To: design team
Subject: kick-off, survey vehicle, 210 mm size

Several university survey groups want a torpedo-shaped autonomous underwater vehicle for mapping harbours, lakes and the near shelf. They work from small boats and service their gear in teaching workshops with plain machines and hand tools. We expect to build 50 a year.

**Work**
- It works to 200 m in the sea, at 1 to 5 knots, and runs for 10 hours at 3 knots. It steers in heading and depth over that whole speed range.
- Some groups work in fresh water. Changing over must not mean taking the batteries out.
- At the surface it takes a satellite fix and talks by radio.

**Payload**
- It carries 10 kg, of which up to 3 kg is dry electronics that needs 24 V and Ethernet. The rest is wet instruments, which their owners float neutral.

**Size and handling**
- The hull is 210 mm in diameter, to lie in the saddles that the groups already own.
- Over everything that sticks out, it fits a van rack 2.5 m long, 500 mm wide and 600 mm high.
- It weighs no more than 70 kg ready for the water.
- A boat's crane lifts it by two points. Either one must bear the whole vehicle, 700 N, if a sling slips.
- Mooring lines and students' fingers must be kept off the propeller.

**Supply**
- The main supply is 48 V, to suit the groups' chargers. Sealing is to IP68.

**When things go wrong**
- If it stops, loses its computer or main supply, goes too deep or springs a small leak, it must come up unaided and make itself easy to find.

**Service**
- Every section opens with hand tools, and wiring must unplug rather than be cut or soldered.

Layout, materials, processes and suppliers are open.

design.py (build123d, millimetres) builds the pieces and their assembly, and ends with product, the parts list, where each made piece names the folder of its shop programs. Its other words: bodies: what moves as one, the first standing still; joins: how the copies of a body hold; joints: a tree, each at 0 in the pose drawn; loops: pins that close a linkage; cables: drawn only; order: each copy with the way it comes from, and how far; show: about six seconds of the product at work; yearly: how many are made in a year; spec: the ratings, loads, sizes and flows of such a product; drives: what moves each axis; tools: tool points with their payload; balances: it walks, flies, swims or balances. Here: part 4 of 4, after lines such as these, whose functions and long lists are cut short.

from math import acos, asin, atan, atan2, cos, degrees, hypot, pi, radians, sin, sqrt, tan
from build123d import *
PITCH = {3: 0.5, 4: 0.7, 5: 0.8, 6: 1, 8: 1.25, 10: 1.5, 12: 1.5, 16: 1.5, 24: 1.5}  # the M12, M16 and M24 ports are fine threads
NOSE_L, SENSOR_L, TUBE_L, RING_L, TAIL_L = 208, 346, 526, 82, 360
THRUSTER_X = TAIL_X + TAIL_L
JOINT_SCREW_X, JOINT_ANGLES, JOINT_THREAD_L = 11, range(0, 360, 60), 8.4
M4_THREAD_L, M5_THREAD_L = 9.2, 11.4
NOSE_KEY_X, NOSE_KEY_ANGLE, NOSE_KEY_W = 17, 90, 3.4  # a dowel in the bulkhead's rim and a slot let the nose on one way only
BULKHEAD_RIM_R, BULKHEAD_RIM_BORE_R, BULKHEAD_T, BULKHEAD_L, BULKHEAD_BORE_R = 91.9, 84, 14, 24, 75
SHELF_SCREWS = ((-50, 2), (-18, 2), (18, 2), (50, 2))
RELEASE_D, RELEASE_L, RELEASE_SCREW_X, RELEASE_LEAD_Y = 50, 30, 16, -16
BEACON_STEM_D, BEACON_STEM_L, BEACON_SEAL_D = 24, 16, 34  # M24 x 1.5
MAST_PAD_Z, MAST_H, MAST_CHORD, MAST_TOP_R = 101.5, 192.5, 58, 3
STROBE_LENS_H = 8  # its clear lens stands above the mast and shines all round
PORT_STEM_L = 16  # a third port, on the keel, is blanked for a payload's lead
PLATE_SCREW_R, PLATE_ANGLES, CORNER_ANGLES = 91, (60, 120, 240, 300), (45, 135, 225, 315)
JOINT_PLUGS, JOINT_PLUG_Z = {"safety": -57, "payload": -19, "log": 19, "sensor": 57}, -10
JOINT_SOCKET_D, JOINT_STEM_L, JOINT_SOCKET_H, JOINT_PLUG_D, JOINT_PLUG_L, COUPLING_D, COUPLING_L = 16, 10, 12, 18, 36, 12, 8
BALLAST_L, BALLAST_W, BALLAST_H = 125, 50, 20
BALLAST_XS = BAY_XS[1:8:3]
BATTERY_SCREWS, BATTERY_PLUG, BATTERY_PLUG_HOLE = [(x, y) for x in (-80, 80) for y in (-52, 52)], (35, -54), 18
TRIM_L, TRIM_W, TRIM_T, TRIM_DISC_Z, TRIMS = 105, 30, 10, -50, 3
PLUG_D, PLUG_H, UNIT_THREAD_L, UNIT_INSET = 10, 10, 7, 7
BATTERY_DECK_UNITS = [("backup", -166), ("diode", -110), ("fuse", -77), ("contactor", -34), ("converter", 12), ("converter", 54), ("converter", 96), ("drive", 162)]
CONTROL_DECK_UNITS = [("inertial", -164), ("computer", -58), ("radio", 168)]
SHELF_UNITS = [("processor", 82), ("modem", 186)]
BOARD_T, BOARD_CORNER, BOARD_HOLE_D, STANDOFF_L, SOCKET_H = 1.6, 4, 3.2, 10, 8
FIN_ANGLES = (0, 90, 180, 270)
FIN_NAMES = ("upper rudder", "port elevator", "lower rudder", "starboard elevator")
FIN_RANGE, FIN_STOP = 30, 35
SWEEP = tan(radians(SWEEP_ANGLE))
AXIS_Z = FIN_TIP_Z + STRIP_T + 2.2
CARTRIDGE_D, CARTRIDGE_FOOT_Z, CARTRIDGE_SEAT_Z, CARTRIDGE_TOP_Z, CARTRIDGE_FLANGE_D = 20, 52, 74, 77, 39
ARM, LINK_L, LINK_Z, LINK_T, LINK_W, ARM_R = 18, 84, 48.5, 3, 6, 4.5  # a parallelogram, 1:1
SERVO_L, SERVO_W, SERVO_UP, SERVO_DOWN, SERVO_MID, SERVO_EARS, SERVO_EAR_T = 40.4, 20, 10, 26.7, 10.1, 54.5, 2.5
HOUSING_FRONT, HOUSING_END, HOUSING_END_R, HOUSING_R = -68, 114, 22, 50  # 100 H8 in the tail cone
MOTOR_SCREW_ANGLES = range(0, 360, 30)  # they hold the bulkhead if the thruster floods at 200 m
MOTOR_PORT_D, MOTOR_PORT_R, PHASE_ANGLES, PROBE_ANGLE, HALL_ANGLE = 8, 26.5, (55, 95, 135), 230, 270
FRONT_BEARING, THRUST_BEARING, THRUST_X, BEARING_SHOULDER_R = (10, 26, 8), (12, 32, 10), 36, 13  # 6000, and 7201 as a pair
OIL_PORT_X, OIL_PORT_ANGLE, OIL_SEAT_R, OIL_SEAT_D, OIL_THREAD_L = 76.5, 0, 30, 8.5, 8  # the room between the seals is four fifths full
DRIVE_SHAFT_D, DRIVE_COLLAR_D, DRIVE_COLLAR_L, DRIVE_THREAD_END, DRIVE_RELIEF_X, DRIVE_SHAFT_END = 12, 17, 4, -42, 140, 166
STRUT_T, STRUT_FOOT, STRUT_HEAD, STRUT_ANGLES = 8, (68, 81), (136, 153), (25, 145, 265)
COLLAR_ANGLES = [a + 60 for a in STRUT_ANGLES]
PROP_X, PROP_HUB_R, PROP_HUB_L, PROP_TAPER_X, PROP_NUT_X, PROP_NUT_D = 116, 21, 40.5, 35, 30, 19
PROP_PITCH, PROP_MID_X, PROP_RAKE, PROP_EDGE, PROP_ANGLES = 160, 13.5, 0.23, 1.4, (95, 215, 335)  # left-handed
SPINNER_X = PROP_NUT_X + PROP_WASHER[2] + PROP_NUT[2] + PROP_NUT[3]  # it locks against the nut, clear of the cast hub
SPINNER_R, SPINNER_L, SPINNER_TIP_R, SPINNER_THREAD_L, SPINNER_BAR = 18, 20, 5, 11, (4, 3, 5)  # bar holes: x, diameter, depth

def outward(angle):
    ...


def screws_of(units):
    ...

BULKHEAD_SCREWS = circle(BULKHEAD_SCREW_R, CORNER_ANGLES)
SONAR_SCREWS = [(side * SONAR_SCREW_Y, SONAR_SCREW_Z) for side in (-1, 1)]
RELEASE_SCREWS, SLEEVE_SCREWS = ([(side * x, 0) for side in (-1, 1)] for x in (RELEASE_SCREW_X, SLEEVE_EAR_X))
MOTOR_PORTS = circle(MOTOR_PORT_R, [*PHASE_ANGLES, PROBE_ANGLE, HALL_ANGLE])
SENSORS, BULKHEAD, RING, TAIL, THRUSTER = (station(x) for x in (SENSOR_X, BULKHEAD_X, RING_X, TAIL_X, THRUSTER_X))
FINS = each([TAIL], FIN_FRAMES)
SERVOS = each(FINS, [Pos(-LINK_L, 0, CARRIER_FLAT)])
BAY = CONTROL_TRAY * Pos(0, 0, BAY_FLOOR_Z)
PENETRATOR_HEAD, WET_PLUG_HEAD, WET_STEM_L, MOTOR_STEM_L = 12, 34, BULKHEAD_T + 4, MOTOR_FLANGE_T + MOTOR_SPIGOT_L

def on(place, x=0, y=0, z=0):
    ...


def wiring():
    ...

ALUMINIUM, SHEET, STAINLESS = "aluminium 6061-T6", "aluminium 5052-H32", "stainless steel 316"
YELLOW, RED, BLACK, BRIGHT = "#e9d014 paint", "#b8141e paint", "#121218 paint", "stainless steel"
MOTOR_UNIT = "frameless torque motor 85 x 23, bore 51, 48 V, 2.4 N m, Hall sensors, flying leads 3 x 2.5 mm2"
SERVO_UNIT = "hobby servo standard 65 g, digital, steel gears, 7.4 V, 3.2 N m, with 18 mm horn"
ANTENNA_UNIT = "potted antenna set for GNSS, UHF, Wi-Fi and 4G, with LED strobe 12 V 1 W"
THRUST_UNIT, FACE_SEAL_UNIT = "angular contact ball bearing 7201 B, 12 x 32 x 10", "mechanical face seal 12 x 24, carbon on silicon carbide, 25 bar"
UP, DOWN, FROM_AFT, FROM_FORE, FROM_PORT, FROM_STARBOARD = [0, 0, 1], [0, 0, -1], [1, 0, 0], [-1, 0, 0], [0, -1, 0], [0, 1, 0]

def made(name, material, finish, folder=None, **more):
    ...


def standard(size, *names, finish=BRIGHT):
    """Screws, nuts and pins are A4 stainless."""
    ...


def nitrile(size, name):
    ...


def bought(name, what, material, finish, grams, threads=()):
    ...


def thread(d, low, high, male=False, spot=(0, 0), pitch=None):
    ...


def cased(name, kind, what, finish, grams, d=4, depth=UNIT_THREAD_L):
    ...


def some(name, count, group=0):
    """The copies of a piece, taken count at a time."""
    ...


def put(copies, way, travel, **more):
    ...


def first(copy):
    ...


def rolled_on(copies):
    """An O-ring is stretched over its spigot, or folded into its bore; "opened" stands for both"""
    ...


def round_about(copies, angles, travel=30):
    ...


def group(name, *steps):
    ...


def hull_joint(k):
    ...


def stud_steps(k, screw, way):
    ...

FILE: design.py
def trim_steps(k, way):
    """The weights are slid on through the mouth of the tube, as they are in service."""
    return [*[put(weight, way, 55) for weight in some("Trim weight", TRIMS, k)], put(some("Trim nut", 2, k), way, 25)]


def servo_steps(k):
    n, out = k + 1, outward(FIN_ANGLES[k])
    return [put(some("Stop pin", 2, k), out, 15), put(f"Tiller-{n}", out, 20),
            put([f"Servo case-{n}", f"Servo output-{n}", f"Servo horn-{n}"], out, 45), put(some("Servo screw", 4, k), out, 20),
            put(f"Link-{n}", outward(FIN_ANGLES[k] - 90), 20), put([f"Tiller pin-{n}", f"Horn pin-{n}"], out, 15)]


def fin_steps(k):
    n, out, side = k + 1, outward(FIN_ANGLES[k]), outward(FIN_ANGLES[k] - 90)
    swept = (out + Vector(SWEEP, 0, 0)).normalized()
    return [group(f"cartridge {n}", first(f"Seal cartridge-{n}"), *rolled_on([*some("Shaft O-ring", 2, k), f"Cartridge O-ring-{n}"]),
                  put(f"Fin bush-{2 * n - 1}", out, 12), put(f"Fin bush-{2 * n}", -out, 12), put(f"Fin shaft-{n}", out, 55), put(f"Shaft clip-{n}", FROM_FORE, 16)),
            put(f"@cartridge {n}", out, 60), put(some("Cartridge screw", 4, k), out, 20),
            put(f"Tiller set screw-{n}", FROM_AFT, 110),  # with a long key, through the thruster's seat
            put(BLADES[k], out, 60), put(f"Blade pin-{n}", side, 25),
            put(f"Fin dowel-{n}", out, 20), put(f"Fin-{n}", out, 20), put(some("Fin screw", 2, k), swept, 145),
            put(f"Tip strip-{n}", out, 10), put(some("Strip screw", 2, k), out, 15)]


def band_steps(k):
    n = k + 1
    return [{"put": [f"Band liner-{n}"], "in_place": "wound"}, put(f"Band half-{2 * n - 1}", FROM_STARBOARD, 120), put(f"Band half-{2 * n}", FROM_PORT, 120),
            put(f"Band spacer-{n}", DOWN, 20), put(f"Tension bolt-{n}", FROM_PORT, 45), put(f"Tension nut-{n}", FROM_STARBOARD, 15)]


def eye_steps(k):
    return [*band_steps(2 * k), *band_steps(2 * k + 1), put(f"Lifting eye-{k + 1}", UP, 30),
            put(some("Ear plate", 4, k), UP, 25), put(some("Eye bolt", 2, k), FROM_PORT, 40), put(some("Eye nut", 2, k), FROM_STARBOARD, 20)]


def fin_joints(k):
    name, axis = FIN_NAMES[k], list(outward(FIN_ANGLES[k]))
    return [{"name": name, "type": "hinge", "on": "hull", "moves": name, "at": list(on(FINS[k], z=CARTRIDGE_TOP_Z)), "axis": axis, "range": [-FIN_RANGE, FIN_RANGE]},
            {"name": f"{name} servo", "type": "hinge", "on": "hull", "moves": f"{name} horn", "at": list(on(SERVOS[k], z=SERVO_UP)), "axis": axis},
            {"name": f"{name} link", "type": "hinge", "on": name, "moves": f"{name} link", "at": list(on(FINS[k], 0, ARM, LINK_Z)), "axis": axis}]


def steer(rudder, elevator, turns, seconds=1.5):
    """Opposite fins have opposite axes, so they take opposite angles."""
    return {"move": {**dict(zip(FIN_NAMES, (rudder, elevator, -rudder, -elevator))), "propeller": 360 * turns}, "seconds": seconds, "steady": True}


BLADES = ["Red blade-1", *some("Yellow blade", 3)]
FOUR = range(len(FIN_ANGLES))

product = {
    "name": "Torpedo-shaped autonomous underwater vehicle",
    "yearly": 50,
    "pieces": {
        **made("Nose", "acetal (POM)", "#121218 plastic"),
        **made("Front bulkhead", ALUMINIUM, "grey anodised aluminium"),
        **made("Sensor section", ALUMINIUM, YELLOW),
        **made("Hull tube", ALUMINIUM, YELLOW),
        **made("Mast ring", ALUMINIUM, YELLOW),
        **made("Tail cone", ALUMINIUM, BLACK),
        **made("Nose bracket", SHEET, "grey anodised aluminium"),
        **made("Payload shelf", SHEET, "aluminium"),
        **made("Drop weight", "stainless steel 430", BLACK),
        **made("Drop sleeve", "PA12", "black plastic"),
        **made("Ejector spring", "stainless steel 304", BRIGHT),
        **made("Mast", "PA12", RED),
        **made("Mast spigot", STAINLESS, BRIGHT),
        **made("Lifting eye", STAINLESS, BRIGHT),
        **made("Band half", STAINLESS, BRIGHT),
        **made("Band spacer", STAINLESS, BRIGHT),
        **made("Ear plate", STAINLESS, BRIGHT),
        **made("Tray disc", "acetal (POM)", "white plastic"),
        **made("Stud plate", SHEET, "aluminium"),
        **made("Tray plate", SHEET, "aluminium"),
        **made("Tray rail", ALUMINIUM, "aluminium"),
        **made("Payload rail", "stainless steel 304", BRIGHT),
        **made("Battery deck", SHEET, "aluminium"),
        **made("Control deck", SHEET, "aluminium"),
        **made("Dummy bar", "stainless steel 304", BRIGHT),
        **made("Trim weight", "stainless steel 304", BRIGHT),
        **made("Safety board", "FR4", "green plastic"),
        **made("Tail board", "FR4", "green plastic"),
        **made("Fin", ALUMINIUM, BLACK),
        **made("Tip strip", "acetal (POM)", "#121218 plastic"),
        **made("Red blade", "PA12", RED, "blade"),
        **made("Yellow blade", "PA12", "#e6b412 paint", "blade"),
        **made("Fin shaft", STAINLESS, BRIGHT),
        **made("Seal cartridge", ALUMINIUM, "black anodised aluminium"),
        **made("Tiller", "brass C360", "brass"),
        **made("Link", "brass C260", "brass"),
        **made("Servo carrier", ALUMINIUM, "aluminium"),
        **made("Spider", SHEET, "aluminium"),
        **made("Thruster housing", ALUMINIUM, BLACK),
        **made("Motor bulkhead", ALUMINIUM, "grey anodised aluminium"),
        **made("Bearing retainer", SHEET, "aluminium"),
        **made("Propeller shaft", STAINLESS, BRIGHT, threads=[
            {"male": True, "d": 12, "pitch": 1, "from": [HOUSING_FRONT + FRONT_BEARING[2], 0, 0], "to": [DRIVE_THREAD_END, 0, 0]},
            {"male": True, "d": 8, "pitch": PITCH[8], "from": [DRIVE_RELIEF_X + 2.5, 0, 0], "to": [DRIVE_SHAFT_END, 0, 0]}]),
        **made("Rotor hub", ALUMINIUM, "aluminium"),
        **made("Shaft spacer", STAINLESS, BRIGHT),
        **made("Propeller", "aluminium A356", BLACK),
        **made("Spinner", ALUMINIUM, BLACK, threads=[{"male": False, "d": 8, "pitch": PITCH[8], "from": [0, 0, 0], "to": [SPINNER_THREAD_L, 0, 0]}]),
        **made("Guard collar", STAINLESS, BRIGHT),
        **made("Guard strut", STAINLESS, BRIGHT),
        **made("Guard ring", STAINLESS, BRIGHT),

        **standard("ISO10642 M5x12", "Hull screw"),
        **standard("ISO10642 M5x16", "Tray screw", "Anode screw"),
        **standard("ISO10642 M5x20", "Nose screw"),
        **standard("ISO10642 M4x16", "Rail screw", "Disc screw"),
        **standard("ISO10642 M4x16", "Thruster screw", finish="blackened steel"),
        **standard("ISO10642 M3x8", "Cartridge screw", finish="blackened steel"),
        **standard("ISO10642 M3x10", "Stud plate screw"),
        **standard("ISO4762 M3x10", "Motor screw"),
        **standard("ISO4762 M4x12", "Log screw", "Spider screw", "Carrier screw", "Retainer screw"),
        **standard("ISO4762 M5x10", "Bracket screw", "Shelf screw", "Battery screw"),
        **standard("ISO4762 M5x16", "Mast screw", "Bulkhead screw"),
        **standard("ISO4762 M5x30", "Dummy screw", "Hub screw"),
        **standard("ISO4762 M5x50", "Fin screw"),
        **standard("ISO4762 M6x30", "Eye bolt"),
        **standard("ISO4762 M6x35", "Tension bolt"),
        **standard("ISO7380 M3x6", "Board screw"),
        **standard("ISO7380 M3x8", "Probe screw"),
        **standard("ISO7380 M4x8", "Payload screw", "Power unit screw", "Control unit screw", "Servo screw"),
        **standard("ISO7380 M4x10", "Strip screw", "Sonar screw", "Magnet screw"),
        **standard("ISO7380 M4x12", "Deck screw"),
        **standard("ISO7380 M4x16", "Sleeve screw"),
        **standard("ISO4026 M4x6", "Tiller set screw"),
        **standard("ISO4026 M4x8", "Collar screw"),
        **standard("ISO4026 M6x8", "Hard point screw"),
        **standard("STUD M5x50", "Fore trim screw", "Aft trim screw"),
        **standard("ISO10511 M4", "Sleeve nut"),
        **standard("ISO7040 M5", "Trim nut"),
        **standard("ISO7040 M6", "Eye nut", "Tension nut"),
        **standard("ISO7040 M8", "Propeller nut"),
        **standard("ISO7089 M8", "Propeller washer"),
        **standard("ISO7089 M12", "Seat washer"),
        **standard("ISO4035 M12x1", "Rotor nut"),
        **standard("ISO2338 3x10", "Hull dowel", "Fin dowel", "Nose dowel", "Spider dowel"),
        **standard("ISO2338 4x30", "Bulkhead dowel"),
        **standard("ISO2338 5x10", "Stop pin"),
        **standard("ISO2338 4x24", "Drive pin"),
        **standard("DIN6799 8", "Shaft clip"),
        **nitrile("190x3.55", "Hull O-ring"),
        **nitrile("95x2", "Thruster O-ring"),
        **nitrile("82x2", "Motor O-ring"),
        **nitrile("46x2", "Log O-ring"),
        **nitrile("34x2", "Beacon O-ring"),
        **nitrile("21x2", "Mast O-ring"),
        **nitrile("16x2", "Cartridge O-ring"),
        **nitrile("10x2", "Shaft O-ring"),
        "Front bearing inner": {"bought": "BEARING 6000"},
        "Front bearing outer": {"bought": "BEARING 6000"},
        **bought("Thrust bearing inner", THRUST_UNIT, "bearing steel", "steel", 12),
        **bought("Thrust bearing outer", THRUST_UNIT, "bearing steel", "steel", 25),
        **bought("Lip seal", "high-pressure rotary shaft seal 12 x 22 x 7, short supported lip, fkm, 25 bar at 1 m/s", "rubber", "black rubber", 4.1),
        **bought("Face seal seat", FACE_SEAL_UNIT, "silicon carbide in a rubber cup", "dark grey plastic", 7),
        **bought("Face seal bellows", FACE_SEAL_UNIT, "rubber NBR", "black rubber", 14),
        **bought("Fin bush", "flanged plain bush 10 E10 x 12 x 7, flange 18, plastic, for use under water", "acetal (POM) filled with PTFE", "dark grey plastic", 0.57),
        **bought("Blade pin", "slotted spring pin ISO 8752 3 x 16, heavy duty, stainless", STAINLESS, BRIGHT, 0.53),
        **bought("Rotor key", "parallel key DIN6885 A 4 x 4 x 16, steel C45", "steel C45", "steel", 1.9),
        **{name: piece for pin in ("Tiller pin", "Horn pin") for name, piece in
           bought(pin, "shoulder screw 4 x 3.2, M3, stainless", STAINLESS, BRIGHT, 1.2, [thread(3, 0, -LINK_T, True)]).items()},
        **bought("Standoff", "hexagon standoff M3 x 10, male-female, 5.5 across flats, brass", "brass", "brass", 2.2,
                 [thread(3, 0, -5, True), thread(3, STANDOFF_L, STANDOFF_L - 6)]),
        **bought("Vent screw", "button-head sealing screw M6 x 8 with its O-ring, stainless", STAINLESS, BRIGHT, 3, [thread(6, 0, -8, True)]),
        **bought("Oil plug", "button-head sealing screw M4 x 6 with its O-ring, stainless", STAINLESS, BRIGHT, 1.1, [thread(4, 0, -6, True)]),
        **bought("Band liner", "self-adhesive ribbed rubber tape 22 x 1.3", "rubber EPDM", "black rubber", 20),
        **bought("Anode", "zinc disc anode 25 x 9, countersunk", "zinc", "zinc", 29),
        **bought("Motor stator", MOTOR_UNIT, "laminated silicon steel", "steel", 290.6),
        **bought("Motor windings", MOTOR_UNIT, "copper, potted", "copper", 170),
        **bought("Motor Hall board", MOTOR_UNIT, "glass-epoxy board", "green plastic", 3.5),
        **bought("Motor rotor", MOTOR_UNIT, "steel ring with neodymium magnets", "nickel", 191.2),
        **bought("Servo case", SERVO_UNIT, "pa6, glass-filled", "black plastic", 63.8),
        **bought("Servo output", SERVO_UNIT, "steel", "steel", 1.2),
        **bought("Servo horn", SERVO_UNIT, "aluminium", "aluminium", 3),
        **bought("Battery module", "lithium-ion battery 13S6P, 48 V 20 Ah, with protection, cell management and thermistor", "cells in a PC case", "blue plastic", 4500,
                 [thread(5, 0, -10, spot=spot) for spot in BATTERY_SCREWS]),
        **cased("Backup battery", "backup", "cased lithium-ion battery 11.1 V 5 Ah, with its 48 V charger, protection and thermistor", "blue plastic", 270),
        **cased("Charge diode", "diode", "ideal-diode module 100 V 15 A", "black plastic", 30),
        **cased("Fuse block", "fuse", "fuse block 58 V with 30 A main fuse, 15 A charge fuse and two 1 A fuses", "black plastic", 70),
        **cased("Main contactor", "contactor", "sealed DC contactor 60 V 50 A, coil 12 V 0.1 A with economiser", "black plastic", 150),
        **cased("Payload converter", "converter", "DC-DC converter 48 V to 24 V 4 A", "aluminium", 95),
        **cased("Computer converter", "converter", "DC-DC converter 48 V to 12 V 6 A", "aluminium", 95),
        **cased("Servo converter", "converter", "DC-DC converter 48 V to 7.4 V 16 A", "aluminium", 95),
        **cased("Radio unit", "radio", "radio unit 9 to 15 V 5 W: GNSS receiver, UHF modem, Wi-Fi and 4G; reports its position and flashes the strobe by itself", "grey paint", 190),
        **cased("Inertial unit", "inertial", "inertial navigation unit with compass, 12 V", "orange paint", 450),
        **cased("Control computer", "computer", "fanless embedded computer 12 V 8 W with Ethernet, CAN and serial ports", "dark grey paint", 420),
        **cased("Payload computer", "processor", "fanless image-processing computer 24 V 15 W, with a powered camera port and a powered serial port", "dark grey paint", 480),
        **cased("Payload hub", "hub", "four-port Ethernet switch 24 V 2 W with three fused 24 V outlets of 1.5 A", "dark grey paint", 150, 5, M5_THREAD_L),
        **cased("Thruster drive", "drive", "three-phase servo drive 48 V, 15 A, 30 A peak, Hall inputs, CAN", "blue paint", 220),
        **cased("Acoustic modem", "modem", "acoustic modem electronics 9 to 15 V 6 W; answers as a transponder by itself", "grey paint", 170),
        **bought("Acoustic beacon", "USBL acoustic beacon 54 mm, 300 m, M24 x 1.5 stem", "polyurethane over ceramic", "#121218 plastic", 280, [thread(24, 0, -BEACON_STEM_L, True)]),
        **bought("Doppler log", "Doppler velocity log and altimeter 76 mm, 12 V, 300 m", "polyurethane and acetal", "#121218 plastic", 260),
        **bought("Avoidance sonar", "forward-looking echo sounder 56 mm, 12 V, 300 m", "polyurethane", "black plastic", 180,
                 [thread(4, 0, UNIT_THREAD_L, spot=spot) for spot in SONAR_SCREWS]),
        **bought("Release magnet", "potted electro-permanent holding magnet 50 x 30, 12 V 0.5 A to release, 400 N", "nickel-plated steel", "nickel", 380,
                 [thread(4, 0, -UNIT_THREAD_L, spot=spot) for spot in RELEASE_SCREWS]),
        **bought("Depth sensor", "pressure sensor 30 bar, M10, with its O-ring", STAINLESS, BRIGHT, 25, [thread(10, 0, -WET_STEM_L, True)]),
        **bought("Depth switch", "pressure switch M10, closes at 22 bar, with its O-ring", STAINLESS, BRIGHT, 30, [thread(10, 0, -WET_STEM_L, True)]),
        **bought("Relief valve", "pressure relief valve M10, opens outward at 0.7 bar, 300 m, with its O-ring", STAINLESS, BRIGHT, 30, [thread(10, 0, -WET_STEM_L, True)]),
        **bought("Nose penetrator", "wet-mateable bulkhead connector M10 x 18, 300 m, with its O-ring and its plug", STAINLESS, "black rubber", 35, [thread(10, 0, -WET_STEM_L, True)]),
        **bought("Port blank", "blanking plug M10 with its O-ring, 300 m", STAINLESS, BRIGHT, 18, [thread(10, 0, -BULKHEAD_T, True)]),
        **bought("Keel blank", "blanking plug M12 x 1.5 with its O-ring, 300 m", STAINLESS, BRIGHT, 32, [thread(12, 0, -PORT_STEM_L, True)]),
        **bought("Motor penetrator", "compression penetrator M8 x 12 for one lead of 2 to 3 mm, 300 m, with its O-ring", "aluminium", "red paint", 4,
                 [thread(MOTOR_PORT_D, 0, -MOTOR_STEM_L, True)]),
        **bought("Joint socket", "round panel socket M12 on an M16 x 1.5 stem, 8 poles of 2 A, with leads, in four codings", "nickel-plated brass", "nickel", 20,
                 [thread(JOINT_SOCKET_D, 0, -JOINT_STEM_L, True), thread(COUPLING_D, JOINT_SOCKET_H, JOINT_SOCKET_H - COUPLING_L - 1, pitch=1)]),
        **bought("Joint plug", "round cable plug M12, 8 crimped poles of 2 A, in four codings", "pa6 with a brass coupling ring", "black plastic", 18,
                 [thread(COUPLING_D, 0, -COUPLING_L, True, pitch=1)]),
        **bought("Key switch", "sealed changeover reed switch M12 with its magnetic key and O-ring, 1 A", STAINLESS, BRIGHT, 32, [thread(12, 0, -PORT_STEM_L, True)]),
        **bought("Charge socket", "capped subsea socket M12, 60 V 10 A, with its O-ring", STAINLESS, BRIGHT, 32, [thread(12, 0, -PORT_STEM_L, True)]),
        **bought("Antenna set", ANTENNA_UNIT, "epoxy", "black plastic", 70),
        **bought("Strobe", ANTENNA_UNIT, "epoxy", "clear", 2),

        **bought("Leak probe", "leak probe 30 x 10, to stick or screw on", "glass-epoxy board", "green plastic", 1.2),
    },
    "bodies": {
        "hull": ["Mast ring-1"],
        **{name: [BLADES[k], *[f"{piece}-{k + 1}" for piece in ("Fin shaft", "Blade pin", "Shaft clip", "Tiller", "Tiller set screw", "Tiller pin")]]
           for k, name in enumerate(FIN_NAMES)},
        **{f"{name} horn": [f"Servo output-{k + 1}", f"Servo horn-{k + 1}"] for k, name in enumerate(FIN_NAMES)},
        **{f"{name} link": [f"Link-{k + 1}", f"Horn pin-{k + 1}"] for k, name in enumerate(FIN_NAMES)},
        "propeller": ["Propeller-1", "Propeller shaft-1", "Motor rotor-1", "Rotor hub-1", "Rotor key-1", "Rotor nut-1", "Shaft spacer-1", "Front bearing inner-1",
                      *some("Thrust bearing inner", 2), "Face seal bellows-1", "Drive pin-1", "Propeller washer-1", "Propeller nut-1", "Spinner-1"],
    },
    # Every screw, set screw and shoulder screw in metal, the rotor nut and the spinner go in with medium threadlocker; the other nuts have nylon inserts.
    # The dowels and the drive pin are m6 in H7, a light press; the piece fitted over each one also keeps it in.
    # Wet screws and the propeller's bore take jointing paste instead; the screws of each hull joint bond its two sides to the anodes.
    "joins": [
        *[[f"Hull dowel-{k + 1}", f"{piece}-1", "press"] for k, piece in enumerate(("Sensor section", "Mast ring", "Mast ring", "Tail cone"))],
        *[[pin, "Front bulkhead-1", "press"] for pin in ("Bulkhead dowel-1", "Nose dowel-1")],
        *[[pin, "Tail cone-1", "press"] for pin in some("Fin dowel", 4) + some("Spider dowel", 2)],
        *[[pin, "Servo carrier-1", "press"] for pin in some("Stop pin", 8) + some("Spider dowel", 2, 1)],
        *[[bush, f"Seal cartridge-{k + 1}", "press"] for k in FOUR for bush in some("Fin bush", 2, k)],
        *[[f"Blade pin-{k + 1}", f"Fin shaft-{k + 1}", "press"] for k in FOUR],
        *[[f"Shaft clip-{k + 1}", f"Fin shaft-{k + 1}", "snap"] for k in FOUR],
        *[[ring, "Propeller shaft-1", "press"] for ring in ("Front bearing inner-1", *some("Thrust bearing inner", 2), "Drive pin-1", "Face seal bellows-1")],
        ["Lip seal-1", "Thruster housing-1", "press"], ["Face seal seat-1", "Thruster housing-1", "press"],
        ["Motor stator-1", "Thruster housing-1", "glue"], ["Motor rotor-1", "Rotor hub-1", "glue"],
        ["Mast spigot-1", "Mast-1", "glue"], ["Antenna set-1", "Mast-1", "glue"], ["Antenna set-1", "Mast spigot-1", "glue"],  # potted in epoxy
        *[[f"Leak probe-{k + 1}", piece, "glue"] for k, piece in enumerate(("Sensor section-1", "Spider-1", "Motor bulkhead-1"))],
        *[[stud, f"Stud plate-{k + 1}", "press"] for k, name in enumerate(("Fore trim screw", "Aft trim screw")) for stud in some(name, 2)],  # clinched
        ["Drop weight-1", "Release magnet-1", "magnet"],
        *[[strut, piece, "weld"] for strut in some("Guard strut", 3) for piece in ("Guard collar-1", "Guard ring-1")],  # TIG, in a jig; the collar is then bored to size
        *[[half, f"Band liner-{k + 1}", "clamp"] for k in FOUR for half in some("Band half", 2, k)],  # 800 N, with the bolts at 7 N m on their spacers
        *[[f"Band liner-{k + 1}", f"Hull tube-{k // 2 + 1}", "glue"] for k in FOUR],
    ],
    "joints": [
        *[joint for k in FOUR for joint in fin_joints(k)],
        {"name": "propeller", "type": "hinge", "on": "hull", "moves": "propeller", "at": list(on(THRUSTER, THRUST_X + THRUST_BEARING[2])), "axis": [1, 0, 0]},
    ],
    "loops": [{"between": [f"{name} link", f"{name} horn"], "at": list(on(FINS[k], -LINK_L, ARM, LINK_Z + LINK_T)), "axis": list(outward(FIN_ANGLES[k]))}
              for k, name in enumerate(FIN_NAMES)],
    "drives": [
        *[{"joint": name, "by": [f"Servo case-{k + 1}", f"Servo output-{k + 1}"], "rated": 1.1, "peak": 3.2, "speed": 300} for k, name in enumerate(FIN_NAMES)],
        {"joint": "propeller", "by": ["Motor stator-1", "Motor rotor-1"], "rated": 2.4, "peak": 6.7, "speed": 1600 * 6},
    ],
    # Of the 10 kg, 3 kg of electronics take the dummy bars' place in the bay. The instruments stand in the sea, in the nose or on the keel's
    # hard points, and are floated neutral, so that the vehicle trims alike. The rails are rated for all of it
    "tools": [{"on": "Payload rail-1", "at": list(on(BAY, sum(BALLAST_XS) / len(BALLAST_XS), 0, BALLAST_H / 2)), "payload_kg": 10}],
    "balances": True,  # it swims; ashore it lies in a cradle or hangs from its eyes
    # Rails
    #   48 V, 30 A: two battery modules > fuse block > main contactor > thruster drive and the three converters.
    #   54.6 V, 10 A: charge socket > charge diode > fuse block; the diode keeps the socket's pins dead.
    #   24 V, 4 A: payload converter > payload hub > payload computer (through the joint's payload plug), and two free outlets of 1.5 A.
    #   12 V, 6 A: computer converter > control computer, which passes it on to inertial unit, depth sensor, Doppler log and sonar with their data,
    #     and to the safety board as its second supply.
    #   7.4 V, 16 A: servo converter > tail board > a 5 A fuse for each servo (4 A at stall), which has its own position sensor and lead.
    #   11.1 V, 2 A: backup battery, or the 12 V if that fails > safety board > a fuse each for its controller, the key, the contactor's coil, the
    #     release magnet with its timer, the radio unit with strobe, and the modem with beacon. The magnet's wet lead is dead until it is fired.
    # The heavy 48 V runs are pairs of single leads, and stay in the aft tube, 0.6 m from the compass; every other cable holds its own return.
    # Motor: thruster drive (15 A, 30 A peak) > three leads of 2.5 mm2 (6 A a mm2, 12 at peak) > windings; a lead of five cores > Hall board.
    #   They are the motor's own. They are drawn through their penetrators as the motor bulkhead goes on, and their crimped contacts are then
    #   clicked into the drive's plugs; so are those of the front bulkhead's fittings into the joint's plugs. There are no brakes.
    # Commands: control computer > CAN to the thruster drive, RS-485 to the tail board, heartbeat to the safety board, and Ethernet to the payload
    #   hub, which passes it on to the payload computer and two free ports.
    # Fore joint: plug "safety" carries release magnet, depth switch and the modem's supply; "payload" 24 V and Ethernet; "log" the Doppler log and
    #   the sensor section's leak probe; "sensor" depth sensor and sonar. The beacon's lead is plugged into the modem through the section's aft mouth.
    # Stop: the magnetic key lies in series with the contactor's coil, so pulling it cuts every drive. Only its other contact, closed with the key
    #   out, puts out radio, strobe and beacon and disarms the release: a blown fuse or a broken lead leaves them on.
    #   The controller opens the contactor and frees the drop weight on low voltage, a lost heartbeat, or water in the sensor section, fore tube
    #   (two probes on one plug) or aft tube. Without the controller, the depth switch frees the weight directly, and so does a timer, 25 s after the
    #   controller's last pulse. The tail cone's probe, behind the spider, reports through the tail board, the motor room's through the drive.
    "cables": wiring(),
    "order": [
        first("Mast ring-1"),
        put("Hull dowel-2", FROM_FORE, 45), put("Hull dowel-3", FROM_AFT, 45), *rolled_on(some("Hull O-ring", 2, 1) + some("Hull O-ring", 2, 2)),
        put(["Key switch-1", "Charge socket-1"], FROM_STARBOARD, 35), put(["Keel blank-1", *some("Hard point screw", 2, 1)], DOWN, 35),
        group("mast", first("Mast-1"), put(["Antenna set-1", "Strobe-1"], DOWN, 200), put("Mast spigot-1", DOWN, 40), *rolled_on(some("Mast O-ring", 2))),
        put("@mast", UP, 30), put(some("Mast screw", 4), UP, 30),
        put("Anode-3", FROM_STARBOARD, 20), put("Anode screw-3", FROM_STARBOARD, 25),

        group("control frame", first("Tray plate-1"), put(some("Tray rail", 2) + some("Payload rail", 2), FROM_FORE, 10), put(some("Rail screw", 8), FROM_AFT, 30)),
        put("@control frame", FROM_FORE, 20), put(some("Tray screw", 4), FROM_FORE, 30),
        put("Tray disc-1", FROM_FORE, 20), put([*some("Disc screw", 8), "Leak probe-4"], FROM_FORE, 30), put("Probe screw-1", FROM_FORE, 15),
        *stud_steps(0, "Fore trim screw", FROM_FORE), put(some("Joint socket", len(JOINT_PLUGS)), FROM_FORE, 20),
        put([*some("Dummy bar", len(BALLAST_XS)), "Payload hub-1"], UP, 170), put(some("Dummy screw", 2 * len(BALLAST_XS)) + some("Hub screw", 2), DOWN, 40),
        group("control deck", first("Control deck-1"), put(["Radio unit-1", "Inertial unit-1", "Control computer-1"], UP, 10),
              put(some("Control unit screw", len(screws_of(CONTROL_DECK_UNITS))), DOWN, 15),
              put(some("Standoff", 4), UP, 15), put("Safety board-1", UP, 10), put(some("Board screw", 4), UP, 15)),
        put("@control deck", UP, 110), put(some("Deck screw", 8, 1), UP, 20),

        group("battery frame", first("Tray plate-2"), put(some("Tray rail", 2, 1), FROM_AFT, 10), put(some("Rail screw", 4, 2), FROM_FORE, 30)),
        put("@battery frame", FROM_AFT, 20), put(some("Tray screw", 4, 1), FROM_AFT, 30),
        put("Tray disc-2", FROM_AFT, 20), put([*some("Disc screw", 4, 2), "Leak probe-5"], FROM_AFT, 30), put("Probe screw-2", FROM_AFT, 15),
        *stud_steps(1, "Aft trim screw", FROM_AFT),
        group("battery deck", first("Battery deck-1"),
              put(["Backup battery-1", "Charge diode-1", "Fuse block-1", "Main contactor-1", "Payload converter-1", "Computer converter-1",
                   "Servo converter-1", "Thruster drive-1"], UP, 10),
              put(some("Power unit screw", len(screws_of(BATTERY_DECK_UNITS))), DOWN, 15),
              put(some("Battery module", 2), DOWN, 20), put(some("Battery screw", 8), UP, 20)),
        put("@battery deck", UP, 200), put(some("Deck screw", 8), UP, 20),
        put("Hull tube-1", FROM_FORE, TUBE_L), *hull_joint(1), put("Hull tube-2", FROM_AFT, TUBE_L), *hull_joint(2),
        *trim_steps(0, FROM_FORE), *trim_steps(1, FROM_AFT),

        group("thruster", first("Thruster housing-1"),
              group("shaft", first("Propeller shaft-1"), put(["Thrust bearing inner-2", "Thrust bearing outer-2"], FROM_FORE, 130),
                    put(["Thrust bearing inner-1", "Thrust bearing outer-1"], FROM_FORE, 120)),
              put("@shaft", FROM_FORE, 240), put("Bearing retainer-1", FROM_FORE, 110), put(some("Retainer screw", 4), FROM_FORE, 120),
              put("Shaft spacer-1", FROM_FORE, 110), {"put": ["Rotor key-1"], "path": [list(outward(PROP_ANGLES[0]) * 6), [-60, 0, 0]]},
              put(["Motor stator-1", "Motor windings-1", "Motor Hall board-1"], FROM_FORE, 60),
              group("rotor", first("Rotor hub-1"), put("Motor rotor-1", FROM_FORE, 35)),
              put("@rotor", FROM_FORE, 60), put("Rotor nut-1", FROM_FORE, 30),
              put(["Front bearing inner-1", "Front bearing outer-1"], FROM_FORE, 15),
              group("motor bulkhead", first("Motor bulkhead-1"), *rolled_on(["Motor O-ring-1"]), put(some("Motor penetrator", len(MOTOR_PORTS)), FROM_FORE, 20),
                    put("Leak probe-3", FROM_AFT, 10)),
              put("@motor bulkhead", FROM_FORE, 20), put(some("Motor screw", len(MOTOR_SCREW_ANGLES)), FROM_FORE, 15),
              put("Lip seal-1", FROM_AFT, 105), put("Seat washer-1", FROM_AFT, 90), put("Face seal seat-1", FROM_AFT, 90), put("Face seal bellows-1", FROM_AFT, 80),
              put("Oil plug-1", outward(OIL_PORT_ANGLE), 20), put("Anode-4", FROM_STARBOARD, 20), put("Anode screw-4", FROM_STARBOARD, 25),
              *rolled_on(some("Thruster O-ring", 2))),
        group("fin drives", first("Servo carrier-1"), put(some("Spider dowel", 2, 1), FROM_FORE, 15), put("Spider-1", FROM_FORE, 10), put(some("Carrier screw", 4), FROM_FORE, 20),
              *[step for k in FOUR for step in servo_steps(k)],
              put("Leak probe-2", FROM_AFT, 10), put(some("Standoff", 4, 1), FROM_FORE, 15), put("Tail board-1", FROM_FORE, 10), put(some("Board screw", 4, 1), FROM_FORE, 15)),
        group("guard", first("Guard collar-1"), *round_about(some("Guard strut", 3), STRUT_ANGLES, 20), put("Guard ring-1", FROM_AFT, 30)),
        group("tail", first("Tail cone-1"), put("Hull dowel-4", FROM_FORE, 45), *rolled_on(some("Hull O-ring", 2, 3)),
              put(some("Spider dowel", 2), FROM_FORE, 200), put("@fin drives", FROM_FORE, 330), put(some("Spider screw", 4), FROM_FORE, 200),
              *[step for k in FOUR for step in fin_steps(k)],
              put("@thruster", FROM_AFT, 95), *round_about(some("Thruster screw", 4), CORNER_ANGLES),
              put("@guard", FROM_AFT, 110), *round_about(some("Collar screw", 3), COLLAR_ANGLES, 15),
              put("Drive pin-1", outward(PROP_ANGLES[0]), 25), put("Propeller-1", FROM_AFT, 60), put("Propeller washer-1", FROM_AFT, 25),
              put("Propeller nut-1", FROM_AFT, 25), put("Spinner-1", FROM_AFT, 15)),
        put("@tail", FROM_AFT, 60), *hull_joint(3),

        group("bracket", first("Nose bracket-1"), put("Avoidance sonar-1", FROM_FORE, 10), put(some("Sonar screw", 2), FROM_AFT, 15),
              put("Release magnet-1", DOWN, 40), put(some("Magnet screw", 2), UP, 15)),
        group("front bulkhead", first("Front bulkhead-1"), *rolled_on(some("Hull O-ring", 2, 4)),
              put(["Depth sensor-1", "Depth switch-1", "Relief valve-1", *some("Nose penetrator", 2), *some("Port blank", 2), *some("Anode", 2)], FROM_FORE, 45),
              put(some("Anode screw", 2), FROM_FORE, 30), put("Nose dowel-1", outward(NOSE_KEY_ANGLE), 15),
              put("@bracket", FROM_FORE, 30), put(some("Bracket screw", 2), FROM_FORE, 30),
              {"put": ["Drop sleeve-1"], "path": [[0, 0, -RELEASE_L - 3], [-150, 0, 0]]},
              {"put": some("Sleeve screw", 2), "path": [[0, 0, 22], [-22, 0, 0], [0, 0, 100]]},
              {"put": some("Sleeve nut", 2), "path": [[0, 0, -8], [0, 48, 0], [-150, 0, 0]]},
              put("Bulkhead dowel-1", FROM_AFT, 20), put("Payload shelf-1", FROM_AFT, 20), put(some("Shelf screw", len(SHELF_SCREWS)), FROM_AFT, 20),
              put(["Payload computer-1", "Acoustic modem-1"], UP, 10), put(some("Payload screw", len(screws_of(SHELF_UNITS))), DOWN, 15)),
        group("sensor section", first("Sensor section-1"), put("Hull dowel-1", FROM_AFT, 45), *rolled_on(some("Hull O-ring", 2)),
              {"put": ["Leak probe-1"], "path": [[10, 0, 0], [0, 0, 40], [SENSOR_L, 0, 0]]},
              group("beacon", first("Acoustic beacon-1"), put("Beacon O-ring-1", DOWN, 20)), put("@beacon", UP, 30), put("Vent screw-2", UP, 25),
              group("log", first("Doppler log-1"), *rolled_on(["Log O-ring-1"])), put("@log", DOWN, 45),
              put([*some("Log screw", 4), "Vent screw-1", *some("Hard point screw", 2)], DOWN, 25),
              put("@front bulkhead", FROM_FORE, 280), put(some("Bulkhead screw", len(BULKHEAD_SCREWS)), FROM_AFT, SENSOR_L + 5)),  # with a long key
        put(some("Joint plug", len(JOINT_PLUGS)), FROM_FORE, 60),  # with the sensor section held 150 off
        put("@sensor section", FROM_FORE, 60), *hull_joint(0), put("Nose-1", FROM_FORE, 200), *round_about(some("Nose screw", 6), JOINT_ANGLES),
        put("Ejector spring-1", DOWN, 105), put("Drop weight-1", DOWN, 75),
        *eye_steps(0), *eye_steps(1),
    ],
    "show": [steer(0, 25, 2), steer(FIN_RANGE, 0, 4), steer(-FIN_RANGE, -25, 6, 2), steer(0, 0, 8)],
    "spec": {
        "grams": 70000,
        "size": [THRUSTER_X + PROP_X + SPINNER_X + SPINNER_L, 2 * AXIS_Z, AXIS_Z + MAST_PAD_Z + MAST_H + STROBE_LENS_H],
        "volts": 48,
        "ip": 68,
        "run_hours": 10,
        "loads": [{"on": "Lifting eye-1", "newtons": 700, "way": UP},  # the whole vehicle on one eye
                  {"on": "Propeller-1", "newtons": 100, "way": FROM_FORE},  # full thrust
                  {"on": "Red blade-1", "newtons": 45, "way": FROM_STARBOARD},  # hard over at 5 knots
                  {"on": "Payload shelf-1", "newtons": 100, "way": DOWN},
                  {"on": "Payload rail-1", "newtons": 500, "way": DOWN}],  # its half of the rated payload, in a knock of 10 g
    },
}
